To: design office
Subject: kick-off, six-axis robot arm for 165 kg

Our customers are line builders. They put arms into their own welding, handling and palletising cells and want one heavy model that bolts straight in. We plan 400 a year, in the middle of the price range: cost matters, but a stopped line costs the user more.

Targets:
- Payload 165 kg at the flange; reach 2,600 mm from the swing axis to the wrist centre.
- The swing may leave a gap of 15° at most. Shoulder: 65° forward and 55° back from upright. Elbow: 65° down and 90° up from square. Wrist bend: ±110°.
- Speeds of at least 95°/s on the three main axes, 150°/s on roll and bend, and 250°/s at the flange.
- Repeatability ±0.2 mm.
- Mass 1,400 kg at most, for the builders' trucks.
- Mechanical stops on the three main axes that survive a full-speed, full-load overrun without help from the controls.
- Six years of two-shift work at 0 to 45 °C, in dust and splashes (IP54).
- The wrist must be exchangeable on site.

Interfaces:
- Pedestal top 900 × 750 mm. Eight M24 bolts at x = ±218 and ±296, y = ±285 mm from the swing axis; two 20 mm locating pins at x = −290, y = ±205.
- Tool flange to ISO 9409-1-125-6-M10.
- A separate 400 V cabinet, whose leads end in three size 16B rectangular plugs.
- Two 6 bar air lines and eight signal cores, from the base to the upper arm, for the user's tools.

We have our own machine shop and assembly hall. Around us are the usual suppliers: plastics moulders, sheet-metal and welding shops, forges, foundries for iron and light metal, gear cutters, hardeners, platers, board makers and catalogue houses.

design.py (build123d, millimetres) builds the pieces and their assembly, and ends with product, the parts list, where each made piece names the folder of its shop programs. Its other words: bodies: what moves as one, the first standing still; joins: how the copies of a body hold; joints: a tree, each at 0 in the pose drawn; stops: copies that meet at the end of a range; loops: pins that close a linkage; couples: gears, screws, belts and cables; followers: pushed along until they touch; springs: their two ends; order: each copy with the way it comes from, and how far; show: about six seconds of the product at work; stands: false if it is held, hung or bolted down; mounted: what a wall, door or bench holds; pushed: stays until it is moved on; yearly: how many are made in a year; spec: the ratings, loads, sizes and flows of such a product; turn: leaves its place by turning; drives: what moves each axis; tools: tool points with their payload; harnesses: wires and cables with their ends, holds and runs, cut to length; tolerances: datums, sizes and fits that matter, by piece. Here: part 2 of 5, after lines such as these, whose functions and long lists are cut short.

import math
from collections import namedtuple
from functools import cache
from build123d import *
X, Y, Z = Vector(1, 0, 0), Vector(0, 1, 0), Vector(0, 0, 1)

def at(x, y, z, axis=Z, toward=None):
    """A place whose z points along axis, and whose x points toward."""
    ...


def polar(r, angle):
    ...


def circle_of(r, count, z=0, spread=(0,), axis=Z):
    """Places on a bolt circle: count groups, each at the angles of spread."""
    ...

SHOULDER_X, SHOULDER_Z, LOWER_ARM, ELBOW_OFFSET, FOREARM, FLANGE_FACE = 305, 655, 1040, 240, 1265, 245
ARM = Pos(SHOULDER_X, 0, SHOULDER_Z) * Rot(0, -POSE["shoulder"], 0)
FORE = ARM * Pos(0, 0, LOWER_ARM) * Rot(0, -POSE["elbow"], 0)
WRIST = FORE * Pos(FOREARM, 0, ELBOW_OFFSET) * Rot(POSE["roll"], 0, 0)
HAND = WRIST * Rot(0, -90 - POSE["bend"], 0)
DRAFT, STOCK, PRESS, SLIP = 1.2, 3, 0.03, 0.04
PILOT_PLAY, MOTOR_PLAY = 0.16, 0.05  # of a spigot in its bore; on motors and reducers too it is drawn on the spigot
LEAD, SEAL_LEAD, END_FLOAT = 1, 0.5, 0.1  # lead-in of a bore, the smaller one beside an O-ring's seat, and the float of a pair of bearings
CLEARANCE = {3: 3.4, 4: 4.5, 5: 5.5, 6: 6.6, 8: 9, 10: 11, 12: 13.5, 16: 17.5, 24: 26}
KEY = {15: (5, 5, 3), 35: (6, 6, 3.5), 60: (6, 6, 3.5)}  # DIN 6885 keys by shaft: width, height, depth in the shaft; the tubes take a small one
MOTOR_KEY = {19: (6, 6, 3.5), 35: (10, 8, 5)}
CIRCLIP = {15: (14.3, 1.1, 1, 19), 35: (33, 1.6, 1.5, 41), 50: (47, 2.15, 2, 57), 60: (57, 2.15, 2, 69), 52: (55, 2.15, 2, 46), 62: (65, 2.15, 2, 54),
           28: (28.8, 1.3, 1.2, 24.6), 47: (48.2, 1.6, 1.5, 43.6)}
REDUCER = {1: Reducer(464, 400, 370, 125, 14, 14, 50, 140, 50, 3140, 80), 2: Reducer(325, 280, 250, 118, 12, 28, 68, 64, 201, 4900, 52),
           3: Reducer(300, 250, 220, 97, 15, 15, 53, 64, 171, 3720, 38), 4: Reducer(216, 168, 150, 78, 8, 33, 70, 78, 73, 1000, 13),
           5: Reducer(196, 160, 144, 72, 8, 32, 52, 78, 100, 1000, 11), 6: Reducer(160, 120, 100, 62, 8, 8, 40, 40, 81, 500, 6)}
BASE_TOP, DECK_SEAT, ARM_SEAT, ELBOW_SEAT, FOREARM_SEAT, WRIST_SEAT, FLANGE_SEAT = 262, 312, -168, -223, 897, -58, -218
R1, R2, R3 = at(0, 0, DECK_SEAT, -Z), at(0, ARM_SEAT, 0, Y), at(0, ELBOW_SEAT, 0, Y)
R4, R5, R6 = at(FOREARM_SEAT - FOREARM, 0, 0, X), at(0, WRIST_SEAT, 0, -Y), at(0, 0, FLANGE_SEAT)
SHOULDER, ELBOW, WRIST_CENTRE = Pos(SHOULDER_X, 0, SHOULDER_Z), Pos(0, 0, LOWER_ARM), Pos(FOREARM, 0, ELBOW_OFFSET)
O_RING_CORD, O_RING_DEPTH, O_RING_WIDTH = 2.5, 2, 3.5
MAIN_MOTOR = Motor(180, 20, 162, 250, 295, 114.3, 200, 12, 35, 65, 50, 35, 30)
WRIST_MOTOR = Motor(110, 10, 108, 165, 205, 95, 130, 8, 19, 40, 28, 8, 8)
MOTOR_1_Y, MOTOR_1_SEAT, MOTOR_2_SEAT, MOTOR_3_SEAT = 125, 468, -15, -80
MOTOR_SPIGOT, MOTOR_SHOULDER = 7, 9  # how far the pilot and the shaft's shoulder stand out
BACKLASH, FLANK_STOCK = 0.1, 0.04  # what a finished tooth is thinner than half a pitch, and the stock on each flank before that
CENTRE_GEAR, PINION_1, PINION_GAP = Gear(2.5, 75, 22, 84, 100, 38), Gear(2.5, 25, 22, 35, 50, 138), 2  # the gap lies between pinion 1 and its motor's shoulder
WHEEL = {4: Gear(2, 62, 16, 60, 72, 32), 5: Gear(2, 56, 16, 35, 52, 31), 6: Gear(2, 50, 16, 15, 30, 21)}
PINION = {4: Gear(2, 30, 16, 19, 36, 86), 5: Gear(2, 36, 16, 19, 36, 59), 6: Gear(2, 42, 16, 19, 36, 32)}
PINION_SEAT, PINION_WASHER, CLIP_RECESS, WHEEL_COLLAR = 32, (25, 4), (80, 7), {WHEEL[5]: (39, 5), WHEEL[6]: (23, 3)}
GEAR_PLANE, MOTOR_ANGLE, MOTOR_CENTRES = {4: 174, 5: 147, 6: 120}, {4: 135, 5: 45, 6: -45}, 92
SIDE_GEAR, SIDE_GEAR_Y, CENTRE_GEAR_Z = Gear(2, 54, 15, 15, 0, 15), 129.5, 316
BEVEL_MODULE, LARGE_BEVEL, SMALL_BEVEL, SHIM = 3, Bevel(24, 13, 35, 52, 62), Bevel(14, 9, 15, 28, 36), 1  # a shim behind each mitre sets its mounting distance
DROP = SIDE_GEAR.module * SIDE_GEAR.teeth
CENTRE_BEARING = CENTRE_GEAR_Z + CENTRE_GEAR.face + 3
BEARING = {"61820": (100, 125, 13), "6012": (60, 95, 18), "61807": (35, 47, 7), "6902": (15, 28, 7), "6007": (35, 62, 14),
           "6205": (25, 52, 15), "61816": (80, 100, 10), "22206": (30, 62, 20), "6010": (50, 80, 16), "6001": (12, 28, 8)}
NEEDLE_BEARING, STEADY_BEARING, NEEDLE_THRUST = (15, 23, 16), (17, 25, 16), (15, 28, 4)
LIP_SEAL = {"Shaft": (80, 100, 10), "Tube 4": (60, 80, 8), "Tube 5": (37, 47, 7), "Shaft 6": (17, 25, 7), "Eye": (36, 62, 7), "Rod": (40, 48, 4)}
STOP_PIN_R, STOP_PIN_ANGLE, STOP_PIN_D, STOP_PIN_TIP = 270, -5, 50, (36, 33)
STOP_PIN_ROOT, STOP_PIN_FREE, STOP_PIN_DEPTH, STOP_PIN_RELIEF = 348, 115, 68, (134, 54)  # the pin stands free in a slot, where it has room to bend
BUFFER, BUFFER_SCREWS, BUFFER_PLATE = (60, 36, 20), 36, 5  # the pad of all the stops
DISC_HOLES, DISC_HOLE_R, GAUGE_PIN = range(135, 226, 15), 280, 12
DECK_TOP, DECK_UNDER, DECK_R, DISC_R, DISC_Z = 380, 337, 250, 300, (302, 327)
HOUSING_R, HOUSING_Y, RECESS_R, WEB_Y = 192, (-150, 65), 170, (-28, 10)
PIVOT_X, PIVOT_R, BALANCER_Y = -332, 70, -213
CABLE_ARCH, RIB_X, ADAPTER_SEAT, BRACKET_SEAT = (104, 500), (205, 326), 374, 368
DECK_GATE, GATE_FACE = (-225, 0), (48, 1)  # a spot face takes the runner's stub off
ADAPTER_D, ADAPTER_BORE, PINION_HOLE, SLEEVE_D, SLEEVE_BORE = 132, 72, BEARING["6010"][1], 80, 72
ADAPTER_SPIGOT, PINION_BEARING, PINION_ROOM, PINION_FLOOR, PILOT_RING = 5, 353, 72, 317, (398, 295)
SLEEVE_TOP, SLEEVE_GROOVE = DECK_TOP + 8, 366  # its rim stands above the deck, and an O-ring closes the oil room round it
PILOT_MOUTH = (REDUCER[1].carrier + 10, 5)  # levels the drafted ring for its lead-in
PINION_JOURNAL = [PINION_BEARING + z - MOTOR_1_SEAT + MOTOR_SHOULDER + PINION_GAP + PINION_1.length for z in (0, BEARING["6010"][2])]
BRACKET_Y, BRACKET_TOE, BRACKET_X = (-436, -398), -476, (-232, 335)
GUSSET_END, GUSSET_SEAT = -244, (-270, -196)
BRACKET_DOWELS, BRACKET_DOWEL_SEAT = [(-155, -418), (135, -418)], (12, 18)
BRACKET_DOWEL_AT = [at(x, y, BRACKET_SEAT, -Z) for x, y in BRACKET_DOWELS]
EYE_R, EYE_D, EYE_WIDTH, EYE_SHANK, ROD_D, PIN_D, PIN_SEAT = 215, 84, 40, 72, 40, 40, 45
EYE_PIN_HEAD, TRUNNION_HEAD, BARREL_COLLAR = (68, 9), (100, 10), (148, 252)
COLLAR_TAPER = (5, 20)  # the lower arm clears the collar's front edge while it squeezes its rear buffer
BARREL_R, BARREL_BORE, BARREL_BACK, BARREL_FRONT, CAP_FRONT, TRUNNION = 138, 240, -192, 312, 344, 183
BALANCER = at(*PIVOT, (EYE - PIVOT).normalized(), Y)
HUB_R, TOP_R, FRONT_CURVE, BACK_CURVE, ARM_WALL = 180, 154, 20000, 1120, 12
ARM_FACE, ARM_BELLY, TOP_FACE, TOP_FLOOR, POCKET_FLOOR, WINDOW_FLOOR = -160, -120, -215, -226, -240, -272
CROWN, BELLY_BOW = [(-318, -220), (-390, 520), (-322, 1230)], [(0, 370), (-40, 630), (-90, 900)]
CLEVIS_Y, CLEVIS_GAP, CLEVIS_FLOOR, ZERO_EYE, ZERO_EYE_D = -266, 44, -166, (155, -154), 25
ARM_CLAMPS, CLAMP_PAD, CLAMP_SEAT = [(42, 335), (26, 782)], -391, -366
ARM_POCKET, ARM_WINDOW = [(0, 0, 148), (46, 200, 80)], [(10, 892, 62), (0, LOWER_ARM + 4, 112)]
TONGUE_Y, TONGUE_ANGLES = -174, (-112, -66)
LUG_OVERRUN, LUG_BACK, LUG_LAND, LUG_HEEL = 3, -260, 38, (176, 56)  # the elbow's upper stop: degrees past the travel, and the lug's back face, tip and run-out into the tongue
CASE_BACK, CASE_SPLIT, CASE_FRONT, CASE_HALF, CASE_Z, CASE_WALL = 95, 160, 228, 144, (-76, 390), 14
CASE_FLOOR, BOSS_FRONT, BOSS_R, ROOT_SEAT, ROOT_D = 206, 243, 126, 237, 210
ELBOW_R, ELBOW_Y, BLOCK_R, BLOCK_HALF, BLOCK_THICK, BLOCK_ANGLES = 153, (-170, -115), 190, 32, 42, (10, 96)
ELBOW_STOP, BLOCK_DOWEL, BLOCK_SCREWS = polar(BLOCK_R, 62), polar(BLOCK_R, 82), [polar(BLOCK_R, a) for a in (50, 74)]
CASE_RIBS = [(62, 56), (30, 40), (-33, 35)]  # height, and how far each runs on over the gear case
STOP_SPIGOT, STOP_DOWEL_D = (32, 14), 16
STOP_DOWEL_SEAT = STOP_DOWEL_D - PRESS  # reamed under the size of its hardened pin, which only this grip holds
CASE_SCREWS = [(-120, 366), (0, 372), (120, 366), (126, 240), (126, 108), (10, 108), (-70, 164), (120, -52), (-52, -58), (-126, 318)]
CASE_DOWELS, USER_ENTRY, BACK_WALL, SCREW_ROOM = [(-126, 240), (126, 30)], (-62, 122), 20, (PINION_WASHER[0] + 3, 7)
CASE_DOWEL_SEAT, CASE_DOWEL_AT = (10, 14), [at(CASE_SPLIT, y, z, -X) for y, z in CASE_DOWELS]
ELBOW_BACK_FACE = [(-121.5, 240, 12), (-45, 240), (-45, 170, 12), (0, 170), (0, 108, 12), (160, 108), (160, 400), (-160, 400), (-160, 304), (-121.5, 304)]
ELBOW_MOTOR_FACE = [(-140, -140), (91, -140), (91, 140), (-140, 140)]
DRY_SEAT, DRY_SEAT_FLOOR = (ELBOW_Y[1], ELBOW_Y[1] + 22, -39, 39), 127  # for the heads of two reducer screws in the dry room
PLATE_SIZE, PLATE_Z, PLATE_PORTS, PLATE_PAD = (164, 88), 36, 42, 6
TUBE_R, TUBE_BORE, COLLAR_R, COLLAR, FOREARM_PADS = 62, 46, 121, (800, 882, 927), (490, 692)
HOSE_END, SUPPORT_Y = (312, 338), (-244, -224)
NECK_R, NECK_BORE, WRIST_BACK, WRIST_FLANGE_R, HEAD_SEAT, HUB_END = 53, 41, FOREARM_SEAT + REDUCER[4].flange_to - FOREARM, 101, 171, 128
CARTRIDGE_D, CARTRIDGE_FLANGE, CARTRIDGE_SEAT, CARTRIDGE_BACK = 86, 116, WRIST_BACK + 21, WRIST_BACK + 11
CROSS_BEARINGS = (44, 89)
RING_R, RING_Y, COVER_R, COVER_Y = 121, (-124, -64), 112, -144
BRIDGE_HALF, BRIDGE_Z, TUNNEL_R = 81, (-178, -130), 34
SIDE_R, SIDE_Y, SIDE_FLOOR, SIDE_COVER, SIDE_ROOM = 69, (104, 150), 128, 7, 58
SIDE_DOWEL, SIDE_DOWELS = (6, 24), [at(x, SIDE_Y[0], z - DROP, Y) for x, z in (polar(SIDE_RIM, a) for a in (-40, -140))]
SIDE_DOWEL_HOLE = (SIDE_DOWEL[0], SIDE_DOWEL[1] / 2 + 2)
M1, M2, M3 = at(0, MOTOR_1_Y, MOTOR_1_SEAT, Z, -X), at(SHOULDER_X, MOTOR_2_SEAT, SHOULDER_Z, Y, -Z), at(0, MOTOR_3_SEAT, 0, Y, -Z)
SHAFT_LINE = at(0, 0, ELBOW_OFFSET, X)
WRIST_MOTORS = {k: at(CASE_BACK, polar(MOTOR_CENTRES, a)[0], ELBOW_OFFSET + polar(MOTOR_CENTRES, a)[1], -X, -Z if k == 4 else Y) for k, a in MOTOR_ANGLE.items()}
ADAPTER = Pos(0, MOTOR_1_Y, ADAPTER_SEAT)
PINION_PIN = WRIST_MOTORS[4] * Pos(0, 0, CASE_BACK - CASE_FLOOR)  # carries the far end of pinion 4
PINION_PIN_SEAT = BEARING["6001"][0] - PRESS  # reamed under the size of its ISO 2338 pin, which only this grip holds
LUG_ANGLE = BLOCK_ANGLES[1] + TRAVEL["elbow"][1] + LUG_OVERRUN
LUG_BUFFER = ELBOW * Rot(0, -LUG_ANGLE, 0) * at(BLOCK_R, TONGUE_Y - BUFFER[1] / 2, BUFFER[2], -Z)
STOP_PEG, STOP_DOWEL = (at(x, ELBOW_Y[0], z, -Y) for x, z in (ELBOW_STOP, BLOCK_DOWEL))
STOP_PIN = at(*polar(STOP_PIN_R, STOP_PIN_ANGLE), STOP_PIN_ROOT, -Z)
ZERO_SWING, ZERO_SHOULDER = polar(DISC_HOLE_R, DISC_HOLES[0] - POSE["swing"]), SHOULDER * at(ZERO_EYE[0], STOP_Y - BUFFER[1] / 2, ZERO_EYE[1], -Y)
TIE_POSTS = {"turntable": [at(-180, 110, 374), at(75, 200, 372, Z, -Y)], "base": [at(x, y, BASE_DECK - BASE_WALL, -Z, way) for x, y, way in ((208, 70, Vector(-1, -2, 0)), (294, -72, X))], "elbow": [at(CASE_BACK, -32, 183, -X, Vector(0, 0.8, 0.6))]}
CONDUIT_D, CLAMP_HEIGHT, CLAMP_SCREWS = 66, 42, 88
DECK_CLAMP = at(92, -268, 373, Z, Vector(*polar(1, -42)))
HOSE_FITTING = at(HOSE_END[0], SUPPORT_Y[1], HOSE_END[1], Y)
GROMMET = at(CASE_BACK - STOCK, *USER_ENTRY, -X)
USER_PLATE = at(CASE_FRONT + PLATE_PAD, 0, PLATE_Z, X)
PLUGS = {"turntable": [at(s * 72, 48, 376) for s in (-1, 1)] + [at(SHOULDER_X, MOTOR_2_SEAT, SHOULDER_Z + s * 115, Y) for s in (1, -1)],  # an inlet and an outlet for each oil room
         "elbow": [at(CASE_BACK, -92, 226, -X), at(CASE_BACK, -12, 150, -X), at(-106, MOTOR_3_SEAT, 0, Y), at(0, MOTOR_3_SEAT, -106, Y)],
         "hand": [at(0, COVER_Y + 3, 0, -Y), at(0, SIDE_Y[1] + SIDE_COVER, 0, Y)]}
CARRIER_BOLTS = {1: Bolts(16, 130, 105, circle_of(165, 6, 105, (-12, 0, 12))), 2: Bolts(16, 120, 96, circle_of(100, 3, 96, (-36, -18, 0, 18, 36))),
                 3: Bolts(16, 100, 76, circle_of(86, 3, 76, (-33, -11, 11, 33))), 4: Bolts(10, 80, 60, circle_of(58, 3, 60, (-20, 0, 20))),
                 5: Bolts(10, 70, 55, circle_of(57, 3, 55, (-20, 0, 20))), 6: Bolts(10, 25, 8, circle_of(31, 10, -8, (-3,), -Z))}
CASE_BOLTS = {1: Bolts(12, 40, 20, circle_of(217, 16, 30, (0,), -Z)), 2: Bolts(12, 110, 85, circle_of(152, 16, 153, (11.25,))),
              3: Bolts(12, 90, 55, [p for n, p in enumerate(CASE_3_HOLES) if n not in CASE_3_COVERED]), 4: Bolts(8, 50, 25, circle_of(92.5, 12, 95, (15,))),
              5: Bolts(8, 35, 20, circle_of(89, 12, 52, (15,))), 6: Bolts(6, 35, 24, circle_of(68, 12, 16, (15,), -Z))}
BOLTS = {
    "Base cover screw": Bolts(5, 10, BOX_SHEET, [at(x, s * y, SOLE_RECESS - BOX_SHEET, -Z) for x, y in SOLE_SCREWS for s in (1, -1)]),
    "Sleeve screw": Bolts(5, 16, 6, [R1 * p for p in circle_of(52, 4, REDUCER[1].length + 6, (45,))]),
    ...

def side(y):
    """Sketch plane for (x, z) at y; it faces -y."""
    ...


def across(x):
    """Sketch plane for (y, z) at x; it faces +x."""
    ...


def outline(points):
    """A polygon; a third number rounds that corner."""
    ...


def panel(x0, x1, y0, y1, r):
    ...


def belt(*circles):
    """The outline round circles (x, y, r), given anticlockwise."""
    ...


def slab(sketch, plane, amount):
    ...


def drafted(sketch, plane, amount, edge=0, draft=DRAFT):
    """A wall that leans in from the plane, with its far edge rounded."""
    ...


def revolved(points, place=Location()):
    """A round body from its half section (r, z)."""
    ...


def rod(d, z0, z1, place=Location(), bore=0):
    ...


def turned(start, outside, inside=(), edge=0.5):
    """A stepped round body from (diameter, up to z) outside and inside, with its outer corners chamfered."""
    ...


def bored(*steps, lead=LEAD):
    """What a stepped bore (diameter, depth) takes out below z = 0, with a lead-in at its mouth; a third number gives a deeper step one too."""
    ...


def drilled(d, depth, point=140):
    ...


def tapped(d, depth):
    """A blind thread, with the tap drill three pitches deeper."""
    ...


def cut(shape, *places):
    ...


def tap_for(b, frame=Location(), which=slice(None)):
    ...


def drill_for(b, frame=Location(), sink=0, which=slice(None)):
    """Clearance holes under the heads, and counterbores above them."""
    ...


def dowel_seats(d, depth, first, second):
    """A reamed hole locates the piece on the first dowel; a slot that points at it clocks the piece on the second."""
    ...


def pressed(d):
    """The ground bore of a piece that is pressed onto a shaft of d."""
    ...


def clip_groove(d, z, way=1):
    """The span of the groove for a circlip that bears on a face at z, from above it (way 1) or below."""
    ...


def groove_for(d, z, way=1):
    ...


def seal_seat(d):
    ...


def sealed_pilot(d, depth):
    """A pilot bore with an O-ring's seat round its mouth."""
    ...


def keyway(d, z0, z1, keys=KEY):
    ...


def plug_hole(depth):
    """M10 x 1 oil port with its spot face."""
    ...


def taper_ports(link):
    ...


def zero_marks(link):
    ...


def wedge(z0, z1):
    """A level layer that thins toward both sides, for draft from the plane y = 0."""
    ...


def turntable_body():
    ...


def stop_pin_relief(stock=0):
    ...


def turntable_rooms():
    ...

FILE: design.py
def make_turntable():
    r, bearing = REDUCER[2], BEARING["61820"]
    with BuildPart() as part:
        add(turntable_body())
        for room in turntable_rooms():
            cut(room)
        cut(bored(PILOT_MOUTH, (REDUCER[1].carrier, DECK_SEAT - PILOT_RING[1], LEAD), lead=0), at(0, 0, PILOT_RING[1], -Z))
        cut(bored((bearing[1], bearing[2]), (bearing[0] + 14, bearing[2] + 3), (SLEEVE_D, 41)), at(0, 0, CENTRE_BEARING, -Z))
        cut(rod(SLEEVE_D + 2 * O_RING_DEPTH, SLEEVE_GROOVE, SLEEVE_GROOVE + O_RING_WIDTH))
        tap_for(CARRIER_BOLTS[1], R1)
        cut(rod(ADAPTER_D + 4, 0, 10) + bored((PINION_HOLE, ADAPTER_SEAT - PINION_BEARING), (PINION_ROOM, ADAPTER_SEAT - PINION_FLOOR)), ADAPTER)
        tap_for(BOLTS["Adapter screw"])
        seat = [(400, -500), (400, BRACKET_Y[1] + 6), (GUSSET_SEAT[1], BRACKET_Y[1] + 6), (GUSSET_SEAT[1], GUSSET_END + 6, 12), (GUSSET_SEAT[0], GUSSET_END + 6), (GUSSET_SEAT[0], -500)]
        cut(slab(outline(seat), Plane.XY.offset(BRACKET_SEAT), 20))
        drill_for(BOLTS["Bracket screw"], sink=10)
        cut(rod(12, DECK_UNDER, DECK_TOP), *[Pos(x, y) for x, y in BRACKET_DOWELS])
        cut(rod(116, 0, 10), DECK_CLAMP)
        tap_for(BOLTS["Deck clamp screw"])
        cut(rod(GATE_FACE[0], DISC_Z[0], DISC_Z[0] + GATE_FACE[1]), Pos(DECK_GATE))
        cut(stop_pin_relief())
        cut(bored((STOP_PIN_D, STOP_PIN_DEPTH + 1)), STOP_PIN)
        cut(rod(GAUGE_PIN, *DISC_Z), *[Pos(polar(DISC_HOLE_R, a)) for a in DISC_HOLES])
        cut(rod(ZERO_EYE_D, -20, 0) + drilled(ZERO_EYE_D - 0.3, 24), ZERO_SHOULDER)
        cut(bored((r.flange + 5, STOCK), (r.pilot + 2 * O_RING_WIDTH, STOCK + O_RING_DEPTH), (r.pilot, 26, SEAL_LEAD), lead=0), SHOULDER * R2 * at(0, 0, r.flange_to - STOCK, -Z))
        cut(bored((2 * RECESS_R - 14, STOCK), (seal_seat(MAIN_MOTOR.pilot)[0], STOCK + O_RING_DEPTH), (MAIN_MOTOR.pilot, 36, SEAL_LEAD), lead=0), M2 * Pos(0, 0, STOCK))
        drill_for(CASE_BOLTS[2], SHOULDER * R2)
        tap_for(BOLTS["Main motor screw"], which=slice(4, 8))
        cut(bored((104, 1), (PIN_SEAT, 40), lead=0), at(PIVOT_X, WEB_Y[1], SHOULDER_Z, Y))
        cut(plug_hole(46), *PLUGS["turntable"])
        tap_for(BOLTS["Buffer screw"], which=slice(4, 8))
        tap_for(BOLTS["Trunnion screw"], which=slice(4))
        cut(rod(24, 0, 8) + tapped(8, 16), *TIE_POSTS["turntable"])
    return part.part


@cache
def bracket_body():
    (x0, x1), foot, (outer, inner) = BRACKET_X, BRACKET_SEAT - STOCK - 1, BRACKET_Y
    with BuildPart() as part:
        add(drafted(belt((x0, foot, 0), (x1, foot, 0), (x1, foot + 24, 0), (PIVOT_X, SHOULDER_Z, PIVOT_R - 2)), side(inner), inner - outer, 3))
        add(drafted(panel(x0 + 4, x1 - 4, foot, foot + 22, 3), side(inner), inner - BRACKET_TOE))
        gusset = drafted(outline([(x0 + 3, foot - 2), (x0 + 33, foot - 2), (x0 - 89, 560), (x0 - 119, 560)]), side(inner), inner - GUSSET_END)
        add(gusset & slab(outline([(inner, foot - 2), (GUSSET_END, foot - 2), (GUSSET_END, 396, 6), (inner + 2, 556), (inner, 556)]), across(x0 - 130), 200))
        for x in (-150, 235):
            add(drafted(panel(x - 22, x + 22, foot, foot + 28, 5), side(inner), inner - BRACKET_TOE + 4))
        cut(drafted(outline([(x0 + 14, foot + 40, 8), (x1 - 100, foot + 40, 4), (PIVOT_X + 62, SHOULDER_Z + 20, 6), (PIVOT_X + 48, SHOULDER_Z - 52, 50), (PIVOT_X - 22, SHOULDER_Z - 64, 6)]), side(outer), -5, draft=30))
    return part.part


def make_balancer_bracket():
    with BuildPart() as part:
        add(bracket_body())
        split(bisect_by=Plane.XY.offset(BRACKET_SEAT))
        tap_for(BOLTS["Bracket screw"])
        add(dowel_seats(*BRACKET_DOWEL_SEAT, *BRACKET_DOWEL_AT), mode=Mode.SUBTRACT)
        cut(bored((104, 1), (PIN_SEAT, 40), lead=0), at(PIVOT_X, BRACKET_Y[0], SHOULDER_Z, -Y))
        tap_for(BOLTS["Trunnion screw"], which=slice(4, 8))
    return part.part


@cache
def adapter_body():
    top, half = MOTOR_1_SEAT - ADAPTER_SEAT + STOCK, MAIN_MOTOR.flange / 2
    with BuildPart() as part:
        add(drafted(panel(-half, half, -half, half, 14), Plane.XY.offset(top), -STOCK - 16))
        add(revolved([(0, -8), (ADAPTER_D / 2 - 1, -8), (ADAPTER_D / 2 + 1, top - 18.5, 4), (half - 5, top - 18.5), (half - 5, top), (0, top)]))
        add(drafted(panel(-15, 15, ADAPTER_D / 2 - 14, ADAPTER_D / 2 + 10, 6), Plane.XY.offset(top - 16), 38 - top, 3))
    return part.part


def make_motor_adapter():
    top = MOTOR_1_SEAT - ADAPTER_SEAT
    with BuildPart() as part:
        add(adapter_body())
        add(turned(-ADAPTER_SPIGOT, [(PINION_HOLE - SLIP, 0), (300, top)], [(ADAPTER_BORE, top)]), mode=Mode.INTERSECT)
        cut(sealed_pilot(MAIN_MOTOR.pilot, MOTOR_SPIGOT + 1), Pos(0, 0, top))
        drill_for(BOLTS["Adapter screw"], ADAPTER.inverse(), 18)
        cut(rod(MAIN_MOTOR.screw, top - 16, top), *circle_of(MAIN_MOTOR.circle / 2, 4, 0, (45,)))
    return part.part


@cache
def barrel_body():
    back, front, r, (collar, start) = BARREL_BACK, BARREL_FRONT + STOCK, BARREL_R, BARREL_COLLAR
    taper = [(collar, BARREL_FRONT - COLLAR_TAPER[1]), *[(collar - COLLAR_TAPER[0], z) for z in (BARREL_FRONT, front + 9)]]
    with BuildPart() as part:
        add(revolved([(0, back - 9), (76, back - 9), (82, back + 3), (r, back + 7, 26), (r, start - 8, 8), (collar, start + 4, 8), *taper, (0, front + 9)], Rot(0, 0, 90))
            & wedge(back - STOCK - 1, front + 2))
        add(drafted(panel(-10, 10, back - 1, back + 16, 4), side(70), -44, 3, 2))
        for s in (1, -1):
            for way in (1, -1):  # four lugs on the collar
                add(drafted(panel(s * 54, s * 94, start - 4, BARREL_FRONT - 8, 8), side(0), way * 152) & rod(2 * collar + 16, 0, front))
            add(revolved([(0, 100), (78, 100), (52, 150, 30), (47, TRUNNION + 9), (0, TRUNNION + 9)], at(0, 0, 0, X * s)) & Rot(0, 90 * s, 0) * wedge(0, TRUNNION + STOCK))
    return part.part


def barrel_room():
    r, floor = BARREL_BORE / 2, BARREL_BACK + 20
    return revolved([(0, BARREL_BACK - 10), (42, BARREL_BACK - 10), (42, floor), (r + 7, floor, 16), (r + 7, BARREL_FRONT - 60), (r - STOCK - 2, BARREL_FRONT - 36), (r - STOCK - 2, BARREL_FRONT + 10), (0, BARREL_FRONT + 10)])


def make_balancer_barrel():
    with BuildPart() as part:
        add(barrel_body())
        cut(barrel_room())
        add(slab(panel(-TRUNNION, TRUNNION, -200, 200, 1), Plane.XY.offset(BARREL_BACK), BARREL_FRONT - BARREL_BACK), mode=Mode.INTERSECT)
        cut(bored((BARREL_BORE - 4, 46)), Pos(0, 0, BARREL_FRONT))
        cut(bored((90, 22)), at(0, 0, BARREL_BACK, -Z))
        cut(bored((PIN_D + 4, 42)), at(TRUNNION, 0, 0, X), at(-TRUNNION, 0, 0, -X))
        tap_for(BOLTS["Balancer cap screw"], BALANCER.inverse())
        tap_for(BOLTS["Balancer lid screw"], BALANCER.inverse())
    return part.part


def arm_curve(r, way):
    """Centre of an arc that touches both hubs: from outside (way 1) or round them (way -1)."""
    a, b = r + way * HUB_R, r + way * TOP_R
    z = (a * a - b * b + LOWER_ARM ** 2) / (2 * LOWER_ARM)
    return Vector(-math.sqrt(a * a - z * z), z)


def arm_outline(inset=0):
    low, top, front, back = Vector(0, 0), Vector(0, LOWER_ARM), arm_curve(FRONT_CURVE, -1), arm_curve(BACK_CURVE, 1)
    f0, f1 = (front + (c - front).normalized() * (FRONT_CURVE - inset) for c in (low, top))
    b0, b1 = (back + (c - back).normalized() * (BACK_CURVE + inset) for c in (low, top))
    with BuildSketch() as sketch:
        with BuildLine():
            ThreePointArc(f0, front + X * (FRONT_CURVE - inset), f1)
            ThreePointArc(f1, top + Y * (TOP_R - inset), b1)
            ThreePointArc(b1, back + X * (BACK_CURVE + inset), b0)
            ThreePointArc(b0, low - Y * (HUB_R - inset), f0)
        make_face()
    return sketch.sketch


def arm_crown(inset, inner):
    """The arm seen from the front: its bowed outer face, closed by the points inner."""
    bow = [(y + inset, z) for y, z in CROWN]
    with BuildPart() as part:
        with BuildSketch(Plane.YZ):
            with BuildLine():
                ThreePointArc(*bow)
                Polyline(bow[2], *inner, bow[0])
            make_face()
        extrude(amount=300, both=True)
    return part.part


def arm_bevel(inset=0):
    """What the long bevel takes off the front edge."""
    centre, r = arm_curve(FRONT_CURVE, -1), FRONT_CURVE - inset
    with BuildPart() as part:
        revolve(Plane.XZ.rotated((0, 0, -1)) * outline([(r + 10, 280), (r + 10, 420), (r - 54, 420)]), Axis.Z, 5)
    return at(centre.X, 0, centre.Y, -Y) * part.part


def arm_bow(y):
    """What an inner face at y loses as it bows away toward the elbow."""
    bow = [(y + drop, z) for drop, z in BELLY_BOW]
    with BuildPart() as part:
        with BuildSketch(Plane.YZ):
            with BuildLine():
                ThreePointArc(*bow)
                Polyline(bow[2], (bow[2][0], CROWN[2][1]), (0, CROWN[2][1]), (0, bow[0][1]), bow[0])
            make_face()
        extrude(amount=300, both=True)
        split(bisect_by=side(TOP_FLOOR), keep=Keep.BOTTOM)
    return part.part


def sector(inner, outer, start, end):
    with BuildSketch() as sketch:
        add(outline([(0, 0), *[polar(2 * outer, a) for a in (start, (start + end) / 2, end)]]))
        Circle(outer, mode=Mode.INTERSECT)
        Circle(inner, mode=Mode.SUBTRACT)
    return sketch.sketch


def arm_belly():
    """The raised plate of the inner face. Its lower end strikes the shoulder's buffers, and the tongue at its upper end the elbow's lower one."""
    root = TOP_FLOOR - 5
    with BuildPart() as part:
        with BuildSketch(mode=Mode.PRIVATE) as plate:
            add(arm_outline(3))
            add(outline([(-200, 236), polar(265, 106), (0, 0), polar(265, 48), (220, 190), (220, 886), (0, 886), (0, 820), (-200, 820)]), mode=Mode.INTERSECT)
            Circle(HOUSING_R + 10, mode=Mode.SUBTRACT)
            with Locations((0, LOWER_ARM)):
                Circle(BLOCK_R + BLOCK_HALF + 4, mode=Mode.SUBTRACT)
        add(drafted(plate.sketch, side(root), root - ARM_BELLY, draft=2))
        cut(arm_bow(ARM_BELLY))
        add(drafted(Pos(0, LOWER_ARM) * sector(BLOCK_R - BLOCK_HALF, BLOCK_R + BLOCK_HALF + 10, *TONGUE_ANGLES), side(root), root - TONGUE_Y))
        add(revolved([(0, root), (TOP_R - 3, root), (TOP_R - 4, TOP_FACE + STOCK), (0, TOP_FACE + STOCK)], at(0, 0, LOWER_ARM, Y)))
    return part.part


def lug_outline():
    face, root, tip = BUFFER[2] - STOCK, TOP_R - ARM_WALL, BLOCK_R + BLOCK_HALF + 2
    corners = [(root, face), (tip, face), (tip, face + LUG_LAND), polar(*LUG_HEEL), polar(root, LUG_HEEL[1])]
    return Pos(0, LOWER_ARM) * Rot(0, 0, LUG_ANGLE) * outline([(x, y, 7) for x, y in corners])


def arm_lug():
    """The elbow's upper stop, cast on the rim of the hub. Its buffer meets the one on the stop block's rear end."""
    with BuildPart() as part:
        add(drafted(lug_outline(), side(ARM_FACE), ARM_FACE - LUG_BACK, 4))
        split(bisect_by=side(TONGUE_Y))
        cut(rod(2 * (TOP_R + 10), TOP_FACE + STOCK, ARM_FACE, at(0, 0, LOWER_ARM, Y)))
    return part.part


@cache
def arm_body():
    parting = side(ARM_FACE)
    with BuildPart() as part:
        add(drafted(arm_outline(), parting, 240))
        add(arm_crown(0, [(0, CROWN[2][1]), (0, CROWN[0][1])]), mode=Mode.INTERSECT)
        fillet(part.faces().sort_by(Axis.Y)[0].edges(), 18)
        cut(arm_bevel())
        cut(arm_bow(ARM_FACE))
        add(arm_belly())
        add(arm_lug())
        add(drafted(belt((-EYE_R, 0, 46), (-120, -70, 20), (-120, 70, 20)), parting, ARM_FACE - CLEVIS_Y, 4))
        add(drafted(belt((*ZERO_EYE, 30), (150, -20, 24), (20, -150, 24)), parting, 24, 4))
        cut(drafted(belt(*ARM_POCKET), side(-400), -400 - POCKET_FLOOR, 10, 2))
        cut(drafted(belt(*ARM_WINDOW), side(-400), -400 - WINDOW_FLOOR + 6, 0, 2))
        cut(revolved([(0, STOCK), (TOP_R + 6, STOCK), (TOP_R + 10, 25), (0, 25)], at(0, TOP_FACE, LOWER_ARM, Y)))
        cut(revolved([(0, 0), (26, 0), (24, -10), (0, -10)], at(0, POCKET_FLOOR, 0, -Y)))
        for x, z in ARM_CLAMPS:
            add(drafted(panel(x - 72, x + 72, z - 17, z + 17, 8), side(-376), -376 - CLAMP_PAD + 1, draft=10))
    return part.part

@cache
def arm_room():
    wall, belly = ARM_WALL, ARM_BELLY - ARM_WALL
    inner = [(WINDOW_FLOOR, CROWN[2][1]), (WINDOW_FLOOR, 905), (-240, 870), (-235, 808), (-202, 796), (-173, 630), (-156, 500), (belly - 1, 370), (belly - 1, 305), (-174, 270), (-176, 215), (POCKET_FLOOR + 2, 150), (-300, 150), (-300, CROWN[0][1])]
    with BuildPart() as part:
        add(drafted(arm_outline(wall), side(belly), 250))
        add(arm_crown(wall, inner), mode=Mode.INTERSECT)
        cut(arm_bevel(wall + 2))
        split(bisect_by=Plane.XY.offset(160))
        for x, z in ARM_CLAMPS:
            cut(slab(panel(x - 60, x + 60, z - 22, z + 22, 8), side(CLAMP_SEAT), 30))
    return part.part


def make_lower_arm():
    with BuildPart() as part:
        add(arm_body())
        cut(arm_room())
        cut(bored((REDUCER[2].carrier, ARM_FACE - ARM_SEAT)), at(0, ARM_FACE, 0, Y))
        tap_for(CARRIER_BOLTS[2], R2)
        cut(rod(2 * TOP_R + 8, 0, STOCK + 1) + bored((REDUCER[3].carrier, TOP_FACE - ELBOW_SEAT)), at(0, TOP_FACE, LOWER_ARM, Y))
        tap_for(CARRIER_BOLTS[3], ELBOW * R3)
        cut(slab(panel(-50, 50, -BUFFER[1], BUFFER[1] / 2, 1), Plane.XY, BUFFER[2]), LUG_BUFFER)
        tap_for(BOLTS["Buffer screw"], ARM.inverse(), slice(12, 14))
        cut(bored((EYE_PIN_HEAD[0] + 2, 1), (LIP_SEAL["Eye"][0], 50), (BEARING["22206"][0], 110), lead=0), at(-EYE_R, CLEVIS_Y, 0, -Y))
        cut(clevis_slot())
        cut(rod(ZERO_EYE_D, 0, 30), at(ZERO_EYE[0], ARM_FACE, ZERO_EYE[1], -Y))
        cut(rod(48, -8, 1), at(0, WINDOW_FLOOR, LOWER_ARM, -Y))
        cut(drilled(10, 10), at(55, WINDOW_FLOOR, LOWER_ARM + 41, -Y))
        tap_for(BOLTS["Eye pin screw"], ARM.inverse())
        zero_marks("lower arm")
        drill_for(BOLTS["Arm clamp screw"], ARM.inverse(), 4)
    return part.part


def clevis_slot(stock=0):
    floor = CLEVIS_FLOOR - stock
    return slab(outline([(-300, -130), (floor, -130), (floor, 130), (-300, 130)]), side(BALANCER_Y + CLEVIS_GAP / 2 - stock), CLEVIS_GAP - 2 * stock)


def case_outline():
    return panel(-CASE_HALF, CASE_HALF, *CASE_Z, 34)


def case_rib(z):
    return panel(CASE_HALF - 20, CASE_HALF + 5, z - 9, z + 9, 7)


def case_rooms(x0, x1):
    """The oil room of the gears and, under it, the dry room for the user's lines"""
    half, low, top = CASE_HALF - CASE_WALL, CASE_Z[0] + CASE_WALL, CASE_Z[1] - CASE_WALL
    with BuildPart() as part:
        with BuildSketch(across(x0)):
            add(outline([(half, 118, 20), (half, top, 20), (-half, top, 20), (-half, 222, 20), (0, 118, 20)]))
            add(outline([(half, 98, 20), (-8, 98, 20), (-half, 198, 12), (-half, low, 20), (half, low, 20)]))
            with Locations(*CASE_SCREWS, *CASE_DOWELS, (-128, 256), (-128, 281)):
                Circle(15, mode=Mode.SUBTRACT)
        extrude(amount=x1 - x0)
    return part.part


@cache
def elbow_body():
    parting, (outer, inner) = across(CASE_SPLIT + STOCK), ELBOW_Y
    depth = CASE_BACK - CASE_SPLIT - 2 * STOCK
    with BuildPart() as part:
        add(drafted(case_outline(), parting, depth, 8))
        add(drafted(panel(CASE_HALF - 20, CASE_HALF + 8, 204, 276, 5), parting, depth + 8))
        add(drafted(panel(CASE_HALF - 20, CASE_HALF + 4, 120, 182, 3), parting, depth + 30))
        for z, _ in CASE_RIBS:
            add(drafted(case_rib(z), parting, depth + 22))
        add(drafted(outline([(70, -60), (86, -108, 12), (138, -108, 12), (138, -40)]), parting, depth + 4, 4))
        add(revolved([(0, outer - STOCK), (ELBOW_R, outer - STOCK), (ELBOW_R, inner + 2, 6), (132, inner + 2), (124, MOTOR_3_SEAT + STOCK), (0, MOTOR_3_SEAT + STOCK)], at(0, 0, 0, Y)))
        add(slab(outline([(-46, 140), (CASE_BACK + 10, 100), (CASE_SPLIT - 10, 100), (CASE_SPLIT - 10, 300), (CASE_BACK - 8, 300, 10)]), side(-122), 28))
        add(slab(belt((*BLOCK_SCREWS[0], 20), (*ELBOW_STOP, 30), (*BLOCK_DOWEL, 24), (40, 115, 30)), side(-120), -120 - outer + STOCK))
    return part.part


@cache
def elbow_rooms():
    r = REDUCER[3]
    seat, back = r.flange_to - STOCK, r.length + 4
    reducer = revolved([(0, seat), (r.pilot / 2 - STOCK, seat), (r.pilot / 2 - STOCK, seat + 20), (r.pilot / 2 + 2, seat + 25), (r.pilot / 2 + 2, back, 3), (50, back), (50, 150), (0, 150)], R3)
    bosses = [rod(2 * ELBOW_R - 14, 0, back + 12, R3), rod(18, -BACK_WALL - 6, 0, TIE_POSTS["elbow"][0])]
    return reducer, case_rooms(CASE_BACK + BACK_WALL, CASE_SPLIT + STOCK) - bosses


def make_elbow_housing():
    r = REDUCER[3]
    with BuildPart() as part:
        add(elbow_body())
        for room in elbow_rooms():
            cut(room)
        split(bisect_by=across(CASE_SPLIT), keep=Keep.BOTTOM)
        split(bisect_by=side(ELBOW_Y[0]), keep=Keep.BOTTOM)
        cut(slab(outline(ELBOW_BACK_FACE), across(CASE_BACK), -STOCK - 1))
        cut(slab(outline(ELBOW_MOTOR_FACE), side(MOTOR_3_SEAT), -STOCK - 1))
        cut(sealed_pilot(r.pilot, 23), at(0, ELBOW_Y[0], 0, -Y))
        cut(sealed_pilot(MAIN_MOTOR.pilot, MOTOR_SPIGOT + 1), M3)
        drill_for(CASE_BOLTS[3], R3)
        drill_for(CASE_BOLTS[3], R3, 40, slice(1, -1))
        cut(slab(panel(*DRY_SEAT, 10), across(CASE_SPLIT), DRY_SEAT_FLOOR - CASE_SPLIT))
        tap_for(BOLTS["Main motor screw"], FORE.inverse(), slice(8, 12))
        cut(sealed_pilot(WRIST_MOTOR.pilot, 21), *WRIST_MOTORS.values())
        tap_for(BOLTS["Wrist motor screw"], FORE.inverse())
        cut(bored(SCREW_ROOM, lead=0), SHAFT_LINE * Pos(0, 0, CASE_BACK + BACK_WALL))
        drill_for(BOLTS["Gear case screw"], FORE.inverse(), 16)
        cut(rod(10, -12, 0) + drilled(9.7, 16), *[at(CASE_SPLIT, y, z, X) for y, z in CASE_DOWELS])
        cut(rod(25, -24, 0), GROMMET)
        cut(bored(STOP_SPIGOT, lead=0), STOP_PEG)
        for name in ("Elbow stop screw", "Stop block screw"):
            tap_for(BOLTS[name], FORE.inverse())
        cut(rod(STOP_DOWEL_SEAT, -20, 0) + drilled(15.7, 24), STOP_DOWEL)
        zero_marks("elbow")
        cut(plug_hole(BACK_WALL + 1), *PLUGS["elbow"][:2])
        cut(tapped(8, 14), *TIE_POSTS["elbow"])
        cut(plug_hole(44), *PLUGS["elbow"][2:])
    return part.part


@cache
def gear_case_body():
    parting, depth = across(CASE_SPLIT - STOCK), CASE_FRONT - CASE_SPLIT + STOCK
    w, h = PLATE_SIZE[0] / 2 + 2, PLATE_SIZE[1] / 2 + 2
    with BuildPart() as part:
        add(drafted(case_outline(), parting, depth, 18))
        add(revolved([(0, CASE_FRONT - 20), (BOSS_R + 1, CASE_FRONT - 20), (BOSS_R - 1, BOSS_FRONT, 9), (0, BOSS_FRONT)], SHAFT_LINE))
        add(drafted(panel(CASE_HALF - 20, CASE_HALF + 8, 204, 276, 5), parting, 30))
        add(drafted(panel(-CASE_HALF - 6, -CASE_HALF + 20, 205, 300, 5), parting, depth - 8))
        add(drafted(panel(-62, 42, CASE_Z[1] - 12, CASE_Z[1] + 4, 3), parting, 48))
        for z, length in CASE_RIBS:
            add(drafted(case_rib(z), parting, min(length, depth - 20)))
        add(drafted(Pos(0, PLATE_Z) * panel(-w, w, -h, h, 10), across(CASE_FRONT), PLATE_PAD + STOCK, draft=5))
    return part.part


@cache
def gear_case_room():
    w, h = PLATE_SIZE[0] / 2 - 17, PLATE_SIZE[1] / 2 - 17
    return case_rooms(CASE_SPLIT - STOCK, CASE_FLOOR - STOCK) + slab(panel(-w, w, PLATE_Z - h, PLATE_Z + h, 12), across(CASE_SPLIT), CASE_FRONT + PLATE_PAD + STOCK - CASE_SPLIT)


def make_gear_case():
    (_, seat, width), (_, seal, deep) = BEARING["6012"], LIP_SEAL["Tube 4"]
    with BuildPart() as part:
        add(gear_case_body())
        cut(gear_case_room())
        split(bisect_by=across(CASE_SPLIT))
        split(bisect_by=side(-CASE_HALF - 2), keep=Keep.BOTTOM)
        cut(bored((ROOT_D, BOSS_FRONT - ROOT_SEAT)), SHAFT_LINE * Pos(0, 0, BOSS_FRONT))
        cut(bored((seal, deep + 1)), SHAFT_LINE * Pos(0, 0, ROOT_SEAT))
        cut(slab(panel(-100, 100, -60, 60, 1), Plane.XY, STOCK), USER_PLATE)
        cut(rod(174, 0, STOCK + 1) + bored((seat, width + 1), (seat - 9, ROOT_SEAT - deep - CASE_FLOOR)), SHAFT_LINE * at(0, 0, CASE_FLOOR, -Z))
        cut(rod(28, 0, STOCK + 1) + rod(PINION_PIN_SEAT, -16, 0) + drilled(11.7, 19), PINION_PIN)
        drill_for(BOLTS["Forearm screw"], FORE.inverse())
        for name in ("Gear case screw", "Support screw", "User plate screw"):
            tap_for(BOLTS[name], FORE.inverse())
        add(dowel_seats(*CASE_DOWEL_SEAT, *CASE_DOWEL_AT), mode=Mode.SUBTRACT)
    return part.part


@cache
def forearm_body():
    root, (neck, shoulder, end) = ROOT_SEAT - STOCK, COLLAR
    with BuildPart() as part:
        add(revolved([(0, root - 9), (ROOT_D / 2 + STOCK, root - 9), (ROOT_D / 2 + STOCK, BOSS_FRONT + 5, 3), (TUBE_R, 352, 190), (TUBE_R, neck, 30), (COLLAR_R, shoulder, 14), (COLLAR_R, end + 9), (0, end + 9)])
            & wedge(root - 1.5, end + STOCK + 1.5))
        for z in FOREARM_PADS:
            add(drafted(panel(-34, 34, z - 13, z + 13, 6), side(40), -32, 2, 3))
        rib = outline([(TUBE_R - 4, neck - 44), (TUBE_R - 4, shoulder + 4), (COLLAR_R - 0.5, shoulder + 4), (COLLAR_R - 0.5, shoulder - 2)])
        add(drafted(panel(-6, 6, neck - 50, shoulder + 10, 3), side(TUBE_R - 6), TUBE_R - COLLAR_R - 8) & slab(rib, across(-10), 20))
        for y in (-24, 24):
            add(drafted(panel(COLLAR_R - 20, COLLAR_R + 4, shoulder - 2, shoulder + 22, 4), side(0), y, 2, 3))
    return part.part


def forearm_room():
    end, clear = COLLAR[2] + 10, REDUCER[4].pilot / 2 + 4
    return revolved([(0, ROOT_SEAT - 10), (TUBE_BORE, ROOT_SEAT - 10), (TUBE_BORE, FOREARM_SEAT - 67), (44, FOREARM_SEAT - 42), (44, FOREARM_SEAT + STOCK), (70, FOREARM_SEAT + STOCK), (70, FOREARM_SEAT + 6), (clear, FOREARM_SEAT + 6), (clear, end), (0, end)])


def make_forearm():
    frame = (FORE * SHAFT_LINE).inverse()
    with BuildPart() as part:
        add(forearm_body())
        cut(forearm_room())
        add(turned(ROOT_SEAT, [(ROOT_D - PILOT_PLAY, BOSS_FRONT + 1), (300, COLLAR[2])], edge=0), mode=Mode.INTERSECT)
        cut(bored((REDUCER[4].carrier, 6)), Pos(0, 0, FOREARM_SEAT + 6))
        tap_for(BOLTS["Forearm screw"], frame)
        tap_for(CARRIER_BOLTS[4], Pos(0, 0, FOREARM_SEAT))
        zero_marks("forearm")
    return part.part


@cache
def support_body():
    (x, z), (outer, inner) = HOSE_END, SUPPORT_Y
    with BuildPart() as part:
        add(drafted(outline([(170, 232, 8), (228, 232, 20), (262, z - 66, 10), (x + 56, z - 66, 6), (x + 56, z + 64, 6), (x - 56, z + 64, 6), (x - 56, 322, 10), (170, 322, 8)]), side(outer), outer - inner - STOCK))
        add(drafted(panel(171, 222, 233, 296, 8), side(outer), outer + CASE_HALF + 2 - STOCK))
        add(drafted(outline([(200, 280, 4), (x - 64, 280, 4), (x - 64, 318, 4), (200, 318, 4)]), side(outer), -58, 3))
    return part.part


def make_hose_support():
    with BuildPart() as part:
        add(support_body())
        split(bisect_by=side(-CASE_HALF - 2))
        cut(slab(panel(HOSE_END[0] - 62, 400, 200, 420, 1), side(SUPPORT_Y[1]), -STOCK))
        cut(rod(CONDUIT_D + 6, -30, 0), HOSE_FITTING)
        cut(rod(5, -26, -6), *[FORE.inverse() * p for p in BOLTS["Hose fitting screw"].places])
        drill_for(BOLTS["Support screw"], FORE.inverse(), 70)
    return part.part


@cache
def wrist_body():
    back, disc = WRIST_BACK - STOCK, WRIST_SEAT - 4 - STOCK
    with BuildPart() as part:
        neck = revolved([(0, back - 9), (WRIST_FLANGE_R, back - 9), (WRIST_FLANGE_R, back + 31), (84, back + 33, 3), (81, back + 48, 8), (NECK_R, back + 66, 14), (NECK_R, 0), (0, 0)])
        add(at(0, 0, 0, X) * (neck & wedge(back - 1.5, 50)))
        rib = outline([(back + 28, -85), (back + 46, -85), (back + 122, -46), (back + 122, 46), (back + 46, 85), (back + 28, 85)])
        add([slab(rib, Plane.XY.offset(-4), 8), slab(rib, side(6), 12) & slab(outline([(0, -250), (5.5, 0), (0, 250), (-5.5, 0)]), across(back), 120)])
        hub = revolved([(0, disc - 9), (78, disc - 9), (78, -43, 3), (68, -41, 2), (68, -30, 3), (57, -26, 6), (57, 22, 20), (47, 50, 20), (45, HUB_END + 9), (0, HUB_END + 9)])
        add(at(0, 0, 0, Y) * (hub & wedge(disc - 1, HUB_END + STOCK)))
        for way in (1, -1):  # the pads on the hub's nose and on the neck's side
            add(drafted(panel(46, 62, -14, 18, 4), Plane.XY, way * 20, 2, 3))
            add(drafted(panel(-176, -136, NECK_R - 8, NECK_R + 3, 3), Plane.XY, way * 12, 1, 3))
    return part.part


def wrist_room():
    neck = revolved([(0, WRIST_BACK - 10), (NECK_BORE - 1, WRIST_BACK - 10), (NECK_BORE - 1, WRIST_BACK + 44), (NECK_BORE, WRIST_BACK + 50), (NECK_BORE, -12, 10), (0, -12)], at(0, 0, 0, X))
    return neck + revolved([(0, WRIST_SEAT - 15), (NECK_BORE + 2, WRIST_SEAT - 15), (NECK_BORE + 2, 12, 14), (21, 12), (21, HUB_END + 9), (0, HUB_END + 9)], at(0, 0, 0, Y))


def make_wrist_body():
    bore, seat = BEARING["6205"][1], BEARING["61816"][0]
    with BuildPart() as part:
        add(wrist_body())
        cut(wrist_room())
        split(bisect_by=across(WRIST_BACK))
        cut(bored((REDUCER[4].pilot, 10), (CARTRIDGE_FLANGE + 2, CARTRIDGE_SEAT - WRIST_BACK), (CARTRIDGE_D, 42)), at(WRIST_BACK, 0, 0, -X))
        cut(rod(220, CASE_BOLTS[4].grip, CASE_BOLTS[4].grip + 8, bore=HEAD_SEAT), at(WRIST_BACK, 0, 0, X))
        drill_for(CASE_BOLTS[4], R4)
        tap_for(BOLTS["Cartridge screw"], WRIST.inverse())
        cut(rod(170, 0, 10) + bored((REDUCER[5].carrier, 4)), at(0, WRIST_SEAT - 4, 0, -Y))
        tap_for(CARRIER_BOLTS[5], R5)
        cut(rod(110, SIDE_Y[0] - 2, HUB_END + 10) - turned(0, [(seat, HUB_END)], edge=2), at(0, 0, 0, Y))  # ground for the lip seal
        cut(bored((bore, HUB_END - CROSS_BEARINGS[0] + END_FLOAT), (bore - 4, HUB_END - 8)), at(0, HUB_END, 0, Y))
        cut(rod(CIRCLIP[bore][0], *clip_groove(bore, CROSS_BEARINGS[1] + BEARING["6205"][2])), at(0, 0, 0, Y))
        taper_ports("wrist")
        zero_marks("wrist")
    return part.part


@cache
def tilt_body():
    parting, (low, top), end = side(RING_Y[0] - STOCK), BRIDGE_Z, SIDE_Y[0] + STOCK
    with BuildPart() as part:
        add(drafted(belt((0, 0, RING_R), (-58, -142, 10), (58, -142, 10)), parting, RING_Y[0] - STOCK - RING_Y[1], 8))
        add(slab(outline([(-BRIDGE_HALF, -88, 36), (BRIDGE_HALF, -88, 36), (BRIDGE_HALF, 40, 100), (SIDE_R, end), (-SIDE_R, end), (-BRIDGE_HALF, 40, 100)]), Plane.XY.offset(low - STOCK), top - low + STOCK))
        add(revolved([(0, -TUNNEL_R), (TUNNEL_R, -TUNNEL_R, TUNNEL_R - 6), (TUNNEL_R, end), (0, end)], at(0, 0, -DROP, Y, -Z)))
        saddle = outline([(-TUNNEL_R, -TUNNEL_R, TUNNEL_R - 6), (TUNNEL_R, -TUNNEL_R, TUNNEL_R - 6), (TUNNEL_R, end), (-TUNNEL_R, end)])
        add(slab(saddle, Plane.XY.offset(top), -DROP - top))  # the tunnel's flanks run straight down to the bridge, 9 thick round the mitres
        fillet([e for e in part.edges().filter_by(Plane.XY).filter_by_position(Axis.Z, top - 0.1, top + 0.1) if abs(e.center().X) < TUNNEL_R + 1 and -TUNNEL_R - 1 < e.center().Y < end - 1], 6)
    return part.part


def tilt_rooms():
    r = REDUCER[5]
    return (R5 * turned(0, [(r.pilot - 2 * STOCK, r.flange_from + STOCK), (r.flange + 4 - 2 * STOCK, 70)], edge=0), rod(42, 11, SIDE_Y[0] + 9, at(0, 0, -DROP, Y)),
            turned(BRIDGE_Z[0] - 9, [(REDUCER[6].pilot - 2 * STOCK, BRIDGE_Z[0] + 21), (44, -DROP - STOCK)], edge=0))


def make_tilt_housing():
    r, bore = REDUCER[5], BEARING["6205"][1]
    with BuildPart() as part:
        add(tilt_body())
        add(slab(panel(-200, 200, RING_Y[0], SIDE_Y[0], 1), Plane.XY.offset(BRIDGE_Z[0]), 400), mode=Mode.INTERSECT)
        cut(bored((r.flange + 4, WRIST_SEAT - r.flange_from - RING_Y[0]), (r.pilot, RING_Y[1] - RING_Y[0], LEAD)), at(0, RING_Y[0], 0, -Y))
        tap_for(CASE_BOLTS[5], R5)
        cut(bored((REDUCER[6].pilot, 24), (50, -DROP - BRIDGE_Z[0])), at(0, 0, BRIDGE_Z[0], -Z))
        tap_for(CASE_BOLTS[6], R6)
        cut(bored((bore, SIDE_Y[0] - CROSS_BEARINGS[0] + END_FLOAT), (bore - 4, SIDE_Y[0] - 8)), at(0, SIDE_Y[0], -DROP, Y))
        for name in ("Wrist cover screw", "Side case screw"):
            tap_for(BOLTS[name], HAND.inverse())
        cut(drilled(*SIDE_DOWEL_HOLE, 118), *SIDE_DOWELS)
        taper_ports("hand")
        zero_marks("hand")
    return part.part


# ---------------------------------------------------------------- gears and shafts

def half_tooth(r, pitch_r, module):
    """Half the angle that a 20 degree involute tooth covers at radius r."""
    pressure = math.radians(20)
    there = math.acos(min(pitch_r * math.cos(pressure) / r, 1))
    return math.degrees((math.pi * module / 2 - BACKLASH) / (2 * pitch_r) + math.tan(pressure) - pressure - math.tan(there) + there)


def tip_d(g):
    return g.module * (g.teeth + 2)


def tooth_flank(g):
    """Root, middle and tip of one side of a tooth: (radius, angle from the tooth's middle)."""
    pitch_r = g.module * g.teeth / 2
    return [(r, half_tooth(r, pitch_r, g.module)) for r in (pitch_r + f * g.module for f in (-1.25, -0.1, 1.1))]


def between_flanks(flank):
    with BuildSketch() as sketch:
        with BuildLine():
            left, right = (ThreePointArc(*[polar(r, s * a) for r, a in flank]) for s in (1, -1))
            Line(left @ 0, right @ 0)
            Line(left @ 1, right @ 1)
        make_face()
    return sketch.sketch


def toothed(g, blank, keyed=None, keys=KEY, start=0):
    """Cuts the teeth of g from z = start over its face width, and a keyway over the span keyed."""
    gap = between_flanks([(r, 180 / g.teeth - a) for r, a in tooth_flank(g)])
    with BuildPart() as part:
        add(blank)
        with BuildSketch(Plane.XY.offset(start)):
            with PolarLocations(0, g.teeth, 180 / g.teeth):
                add(gap)
        extrude(amount=g.face, dir=Z, mode=Mode.SUBTRACT)
        if keyed:
            cut(keyway(g.bore, *keyed, keys))
    return part.part


def wheel_blank(g):
    collar, reach = WHEEL_COLLAR.get(g, (0, 0))  # a collar passes through the snap ring, and bears on the inner ring only
    hub = [(g.hub, g.length - reach)] * bool(g.hub) + [(collar, g.length)] * bool(collar)
    return turned(0, [(tip_d(g), g.face)] + hub, [CLIP_RECESS] * (g is WHEEL[4]) + [(g.bore, g.length)])


def pinion_1_blank():
    """Its own bearing alone locates it: the motor's shaft slides in the bore (F7), and its shoulder stays clear."""
    g = PINION_1
    with BuildPart() as part:
        add(turned(0, [(tip_d(g), g.face), (g.hub + 5.5, PINION_JOURNAL[0]), (g.hub, PINION_JOURNAL[1] + 8), (g.hub - 1, g.length)], [(g.bore + SLIP, g.length)]))
        groove_for(g.hub, PINION_JOURNAL[1])
    return part.part


def pinion_blank(g):
    (_, seat, width), relief = BEARING["6001"], g.length - PINION_SEAT
    return turned(0, [(tip_d(g), g.face), (g.hub, g.length)], [(pressed(seat), width)] * (g is PINION[4]) + [(PINION_WASHER[0] + 1, relief)] * (relief > 0) + [(g.bore, g.length)])


def centre_gear_blank():
    g = CENTRE_GEAR
    return turned(0, [(tip_d(g), g.face), (g.hub + 9, g.face + 3), (g.hub, g.length)], [(g.hub, 4), (g.bore, g.length)])


def make_centre_gear():
    with BuildPart() as part:
        add(toothed(CENTRE_GEAR, centre_gear_blank()))
        drill_for(BOLTS["Centre gear screw"], Pos(0, 0, -CENTRE_GEAR_Z), 8)
    return part.part


def make_pinion_1():
    return toothed(PINION_1, pinion_1_blank(), (0, PINION_1.length), MOTOR_KEY)


def wrist_pinion(k):
    return toothed(PINION[k], pinion_blank(PINION[k]), (0, PINION[k].length), MOTOR_KEY)


def make_pinion_4():
    return wrist_pinion(4)


def make_pinion_5():
    return wrist_pinion(5)


def make_pinion_6():
    return wrist_pinion(6)


def make_pinion_washer():
    return rod(PINION_WASHER[0], 0, PINION_WASHER[1], bore=CLEARANCE[6])


def wheel(g):
    return toothed(g, wheel_blank(g), (0, g.length))


def make_wheel_4():
    return wheel(WHEEL[4])


def make_wheel_5():
    return wheel(WHEEL[5])


def make_wheel_6():
    return wheel(WHEEL[6])


def make_side_gear():
    with BuildPart() as part:
        add(wheel(SIDE_GEAR))
        cut(rod(6, 0, SIDE_GEAR.face), *circle_of(24, 2, 0, (90,)))  # M6, for the puller
    return part.part


def on_cone(b, height, across_tooth=0, share=1):
    """A point of a mitre gear's tooth, from its apex: height above the pitch cone at the heel, scaled toward the toe by share."""
    r, step = BEVEL_MODULE * b.teeth / 2, height / math.sqrt(2)
    return Vector(r + step, across_tooth, step - r) * share


def cone_length(b):
    return BEVEL_MODULE * b.teeth / math.sqrt(2)


BEVEL_TIP, BEVEL_ROOT = 0.8 * BEVEL_MODULE, -BEVEL_MODULE  # stub teeth


def bevel_flank(b):
    """Root, middle and tip of one side of a tooth gap at the heel: (height, half width)."""
    r = cone_length(b)
    points = [polar(r + h, 180 / b.teeth / math.sqrt(2) - half_tooth(r + h, r, BEVEL_MODULE)) for h in (BEVEL_ROOT, 0, 1.3 * BEVEL_TIP)]
    return [(x - r, y) for x, y in points]


def bevel_blank(b):
    toe, r = 1 - b.face / cone_length(b), pressed(b.bore) / 2
    cone = [on_cone(b, height, 0, share) for height, share in ((1.6 * BEVEL_ROOT, 1), (BEVEL_TIP, 1), (BEVEL_TIP, toe), (1.2 * BEVEL_ROOT, toe))]
    return revolved([(r, -b.back + 0.5), (r + 0.5, -b.back), (b.hub / 2, -b.back), (b.hub / 2, cone[0].Z), *[(p.X, p.Z) for p in cone], (r, cone[-1].Z)])


def bevel(b):
    with BuildPart() as gap:
        ends = []
        for share in (0.5, 1.4):
            left, right = (Edge.make_three_point_arc(*[on_cone(b, h, s * w, share) for h, w in bevel_flank(b)]) for s in (1, -1))
            ends.append(Face(Wire([left, Edge.make_line(left @ 1, right @ 1), right, Edge.make_line(right @ 0, left @ 0)])))
        loft(ends, ruled=True)
    with BuildPart() as part:
        add(bevel_blank(b))
        cut(gap.part, *[Rot(0, 0, (k + 0.5) * 360 / b.teeth) for k in range(b.teeth)])
        cut(keyway(b.bore, -b.back, 0))
    return part.part


def make_large_bevel():
    return bevel(LARGE_BEVEL)


def make_small_bevel():
    return bevel(SMALL_BEVEL)


# Drive shafts, z from the wrist centre. Steps are (diameter, up to z), and circlips (face, way); the tracks of lip seals and needles, and the splines, are hardened.
# Tube 5 and shaft 6 stay in the forearm and end in splined muffs. The wrist's own spindle and mitre shaft slide into these, so it comes off at its flange as one unit.
# The keyed ends of tube 5 and shaft 6 are 2 thinner than their seals' tracks.
Shaft = namedtuple("Shaft", "d stock bore start outside inside keys clips tracks")
Spline = namedtuple("Spline", "module teeth face run_out neck")
Muff = namedtuple("Muff", "outside seat grip minor spline")
SPLINES, SPLINE_PLAY, MUFF_LEAD = {"spindle": Spline(1, 32, 20, 14, 29), "mitre": Spline(0.6, 22, 16, 12, 11.5)}, 0.05, 3
MUFFS = {5: Muff(42, 35, 25, 30.5, "spindle"), 6: Muff(22, 15, 20, 12.4, "mitre")}  # their press fits hold 240 and 95 N m, where the motors' peaks give 31 and 24

WHEEL_Z, ROLL_SEAT = {k: x - FOREARM for k, x in GEAR_PLANE.items()}, FOREARM_SEAT - FOREARM
# A snap ring in the mouth of each tube holds the bearing by which the next shaft hangs: its bore, and the bearing's back face
SNAP_RINGS = {4: (BEARING["61807"][1], WHEEL_Z[5] + WHEEL[5].length), 5: (BEARING["6902"][1], WHEEL_Z[6] + WHEEL[6].length + SHIM)}
TUBE_5_START, TUBE_5_BEARING = SNAP_RINGS[5][1] - 3, SNAP_RINGS[4][1] + BEARING["61807"][2]
SHAFT_6_BEARING = SNAP_RINGS[5][1] + BEARING["6902"][2]
TUBE_4_SEAL, TUBE_5_SEAL, SHAFT_6_SEAL = ROOT_SEAT - FOREARM, TUBE_5_BEARING + LIP_SEAL["Tube 5"][2], SHAFT_6_BEARING + 1 + LIP_SEAL["Shaft 6"][2]
SPINDLE_NOSE, MITRE_BEARING = -SMALL_BEVEL.back - SHIM - NEEDLE_THRUST[2], -LARGE_BEVEL.back - SHIM - BEARING["6007"][2]
SPINDLE_START, TUBE_5_END, MITRE_START, SHAFT_6_END = -327, -336, -364, -366
MITRE_CLIP = SPINDLE_START - NEEDLE_THRUST[2] - SHIM
NEEDLES = (SPINDLE_NOSE - NEEDLE_BEARING[2], SPINDLE_START)
STEADY = -640  # a needle bearing, with a set screw in its greasing groove, lifts the whirling speed of shaft 6 to 7,500 rpm; it runs at 3,800


def splined_end(k, start):
    s = SPLINES[k]
    return [(round(tip_d(s), 1), start + s.face), (s.neck, start + s.face + s.run_out)]


SHAFTS = {
    4: Shaft(60, 61, 45, WHEEL_Z[4], [(60, TUBE_4_SEAL + 6), (61, ROLL_SEAT), (60 + PRESS, ROLL_SEAT + 32)], [(pressed(BEARING["61807"][1]), WHEEL_Z[4], TUBE_5_SEAL)], (WHEEL_Z[4] + 22, ROLL_SEAT + 16),
             [(WHEEL_Z[4] + CLIP_RECESS[1], -1), (WHEEL_Z[4] + WHEEL[4].length + BEARING["6012"][2], 1)], [(TUBE_4_SEAL - 9, TUBE_4_SEAL + 3)]),
    5: Shaft(35, 38, 23, TUBE_5_START, [(35, TUBE_5_BEARING), (LIP_SEAL["Tube 5"][0], TUBE_5_SEAL + 6), (38, TUBE_5_END - MUFFS[5].grip), (MUFFS[5].seat + 2 * PRESS, TUBE_5_END)],
             [(pressed(BEARING["6902"][1]), TUBE_5_START, SHAFT_6_BEARING), (LIP_SEAL["Shaft 6"][1], SHAFT_6_BEARING, SHAFT_6_SEAL)], (WHEEL_Z[5] + 18,),
             [(WHEEL_Z[5], -1)], [(TUBE_5_BEARING, TUBE_5_SEAL + 3)]),
    6: Shaft(15, 18, 0, WHEEL_Z[6], [(15, SHAFT_6_BEARING), (LIP_SEAL["Shaft 6"][0], SHAFT_6_END - MUFFS[6].grip), (MUFFS[6].seat + PRESS, SHAFT_6_END)], [], (WHEEL_Z[6] + 11,), [],
             [(SHAFT_6_BEARING, SHAFT_6_SEAL + 3), (STEADY - STEADY_BEARING[2], STEADY + STEADY_BEARING[2])]),
    "spindle": Shaft(35, 36, 20, SPINDLE_START, [*splined_end("spindle", SPINDLE_START), (35, SPINDLE_NOSE)], [(pressed(NEEDLE_BEARING[1]), z, z + NEEDLE_BEARING[2]) for z in NEEDLES], (-52,),
                     [(CARTRIDGE_BACK, -1)], [(SPINDLE_START, SPINDLE_START + SPLINES["spindle"].face)]),
    "mitre": Shaft(15, 16, 0, MITRE_START, [*splined_end("mitre", MITRE_START), (15, -16)], [], (-27,), [(MITRE_CLIP, -1)], [(MITRE_START, SPINDLE_NOSE)]),
}
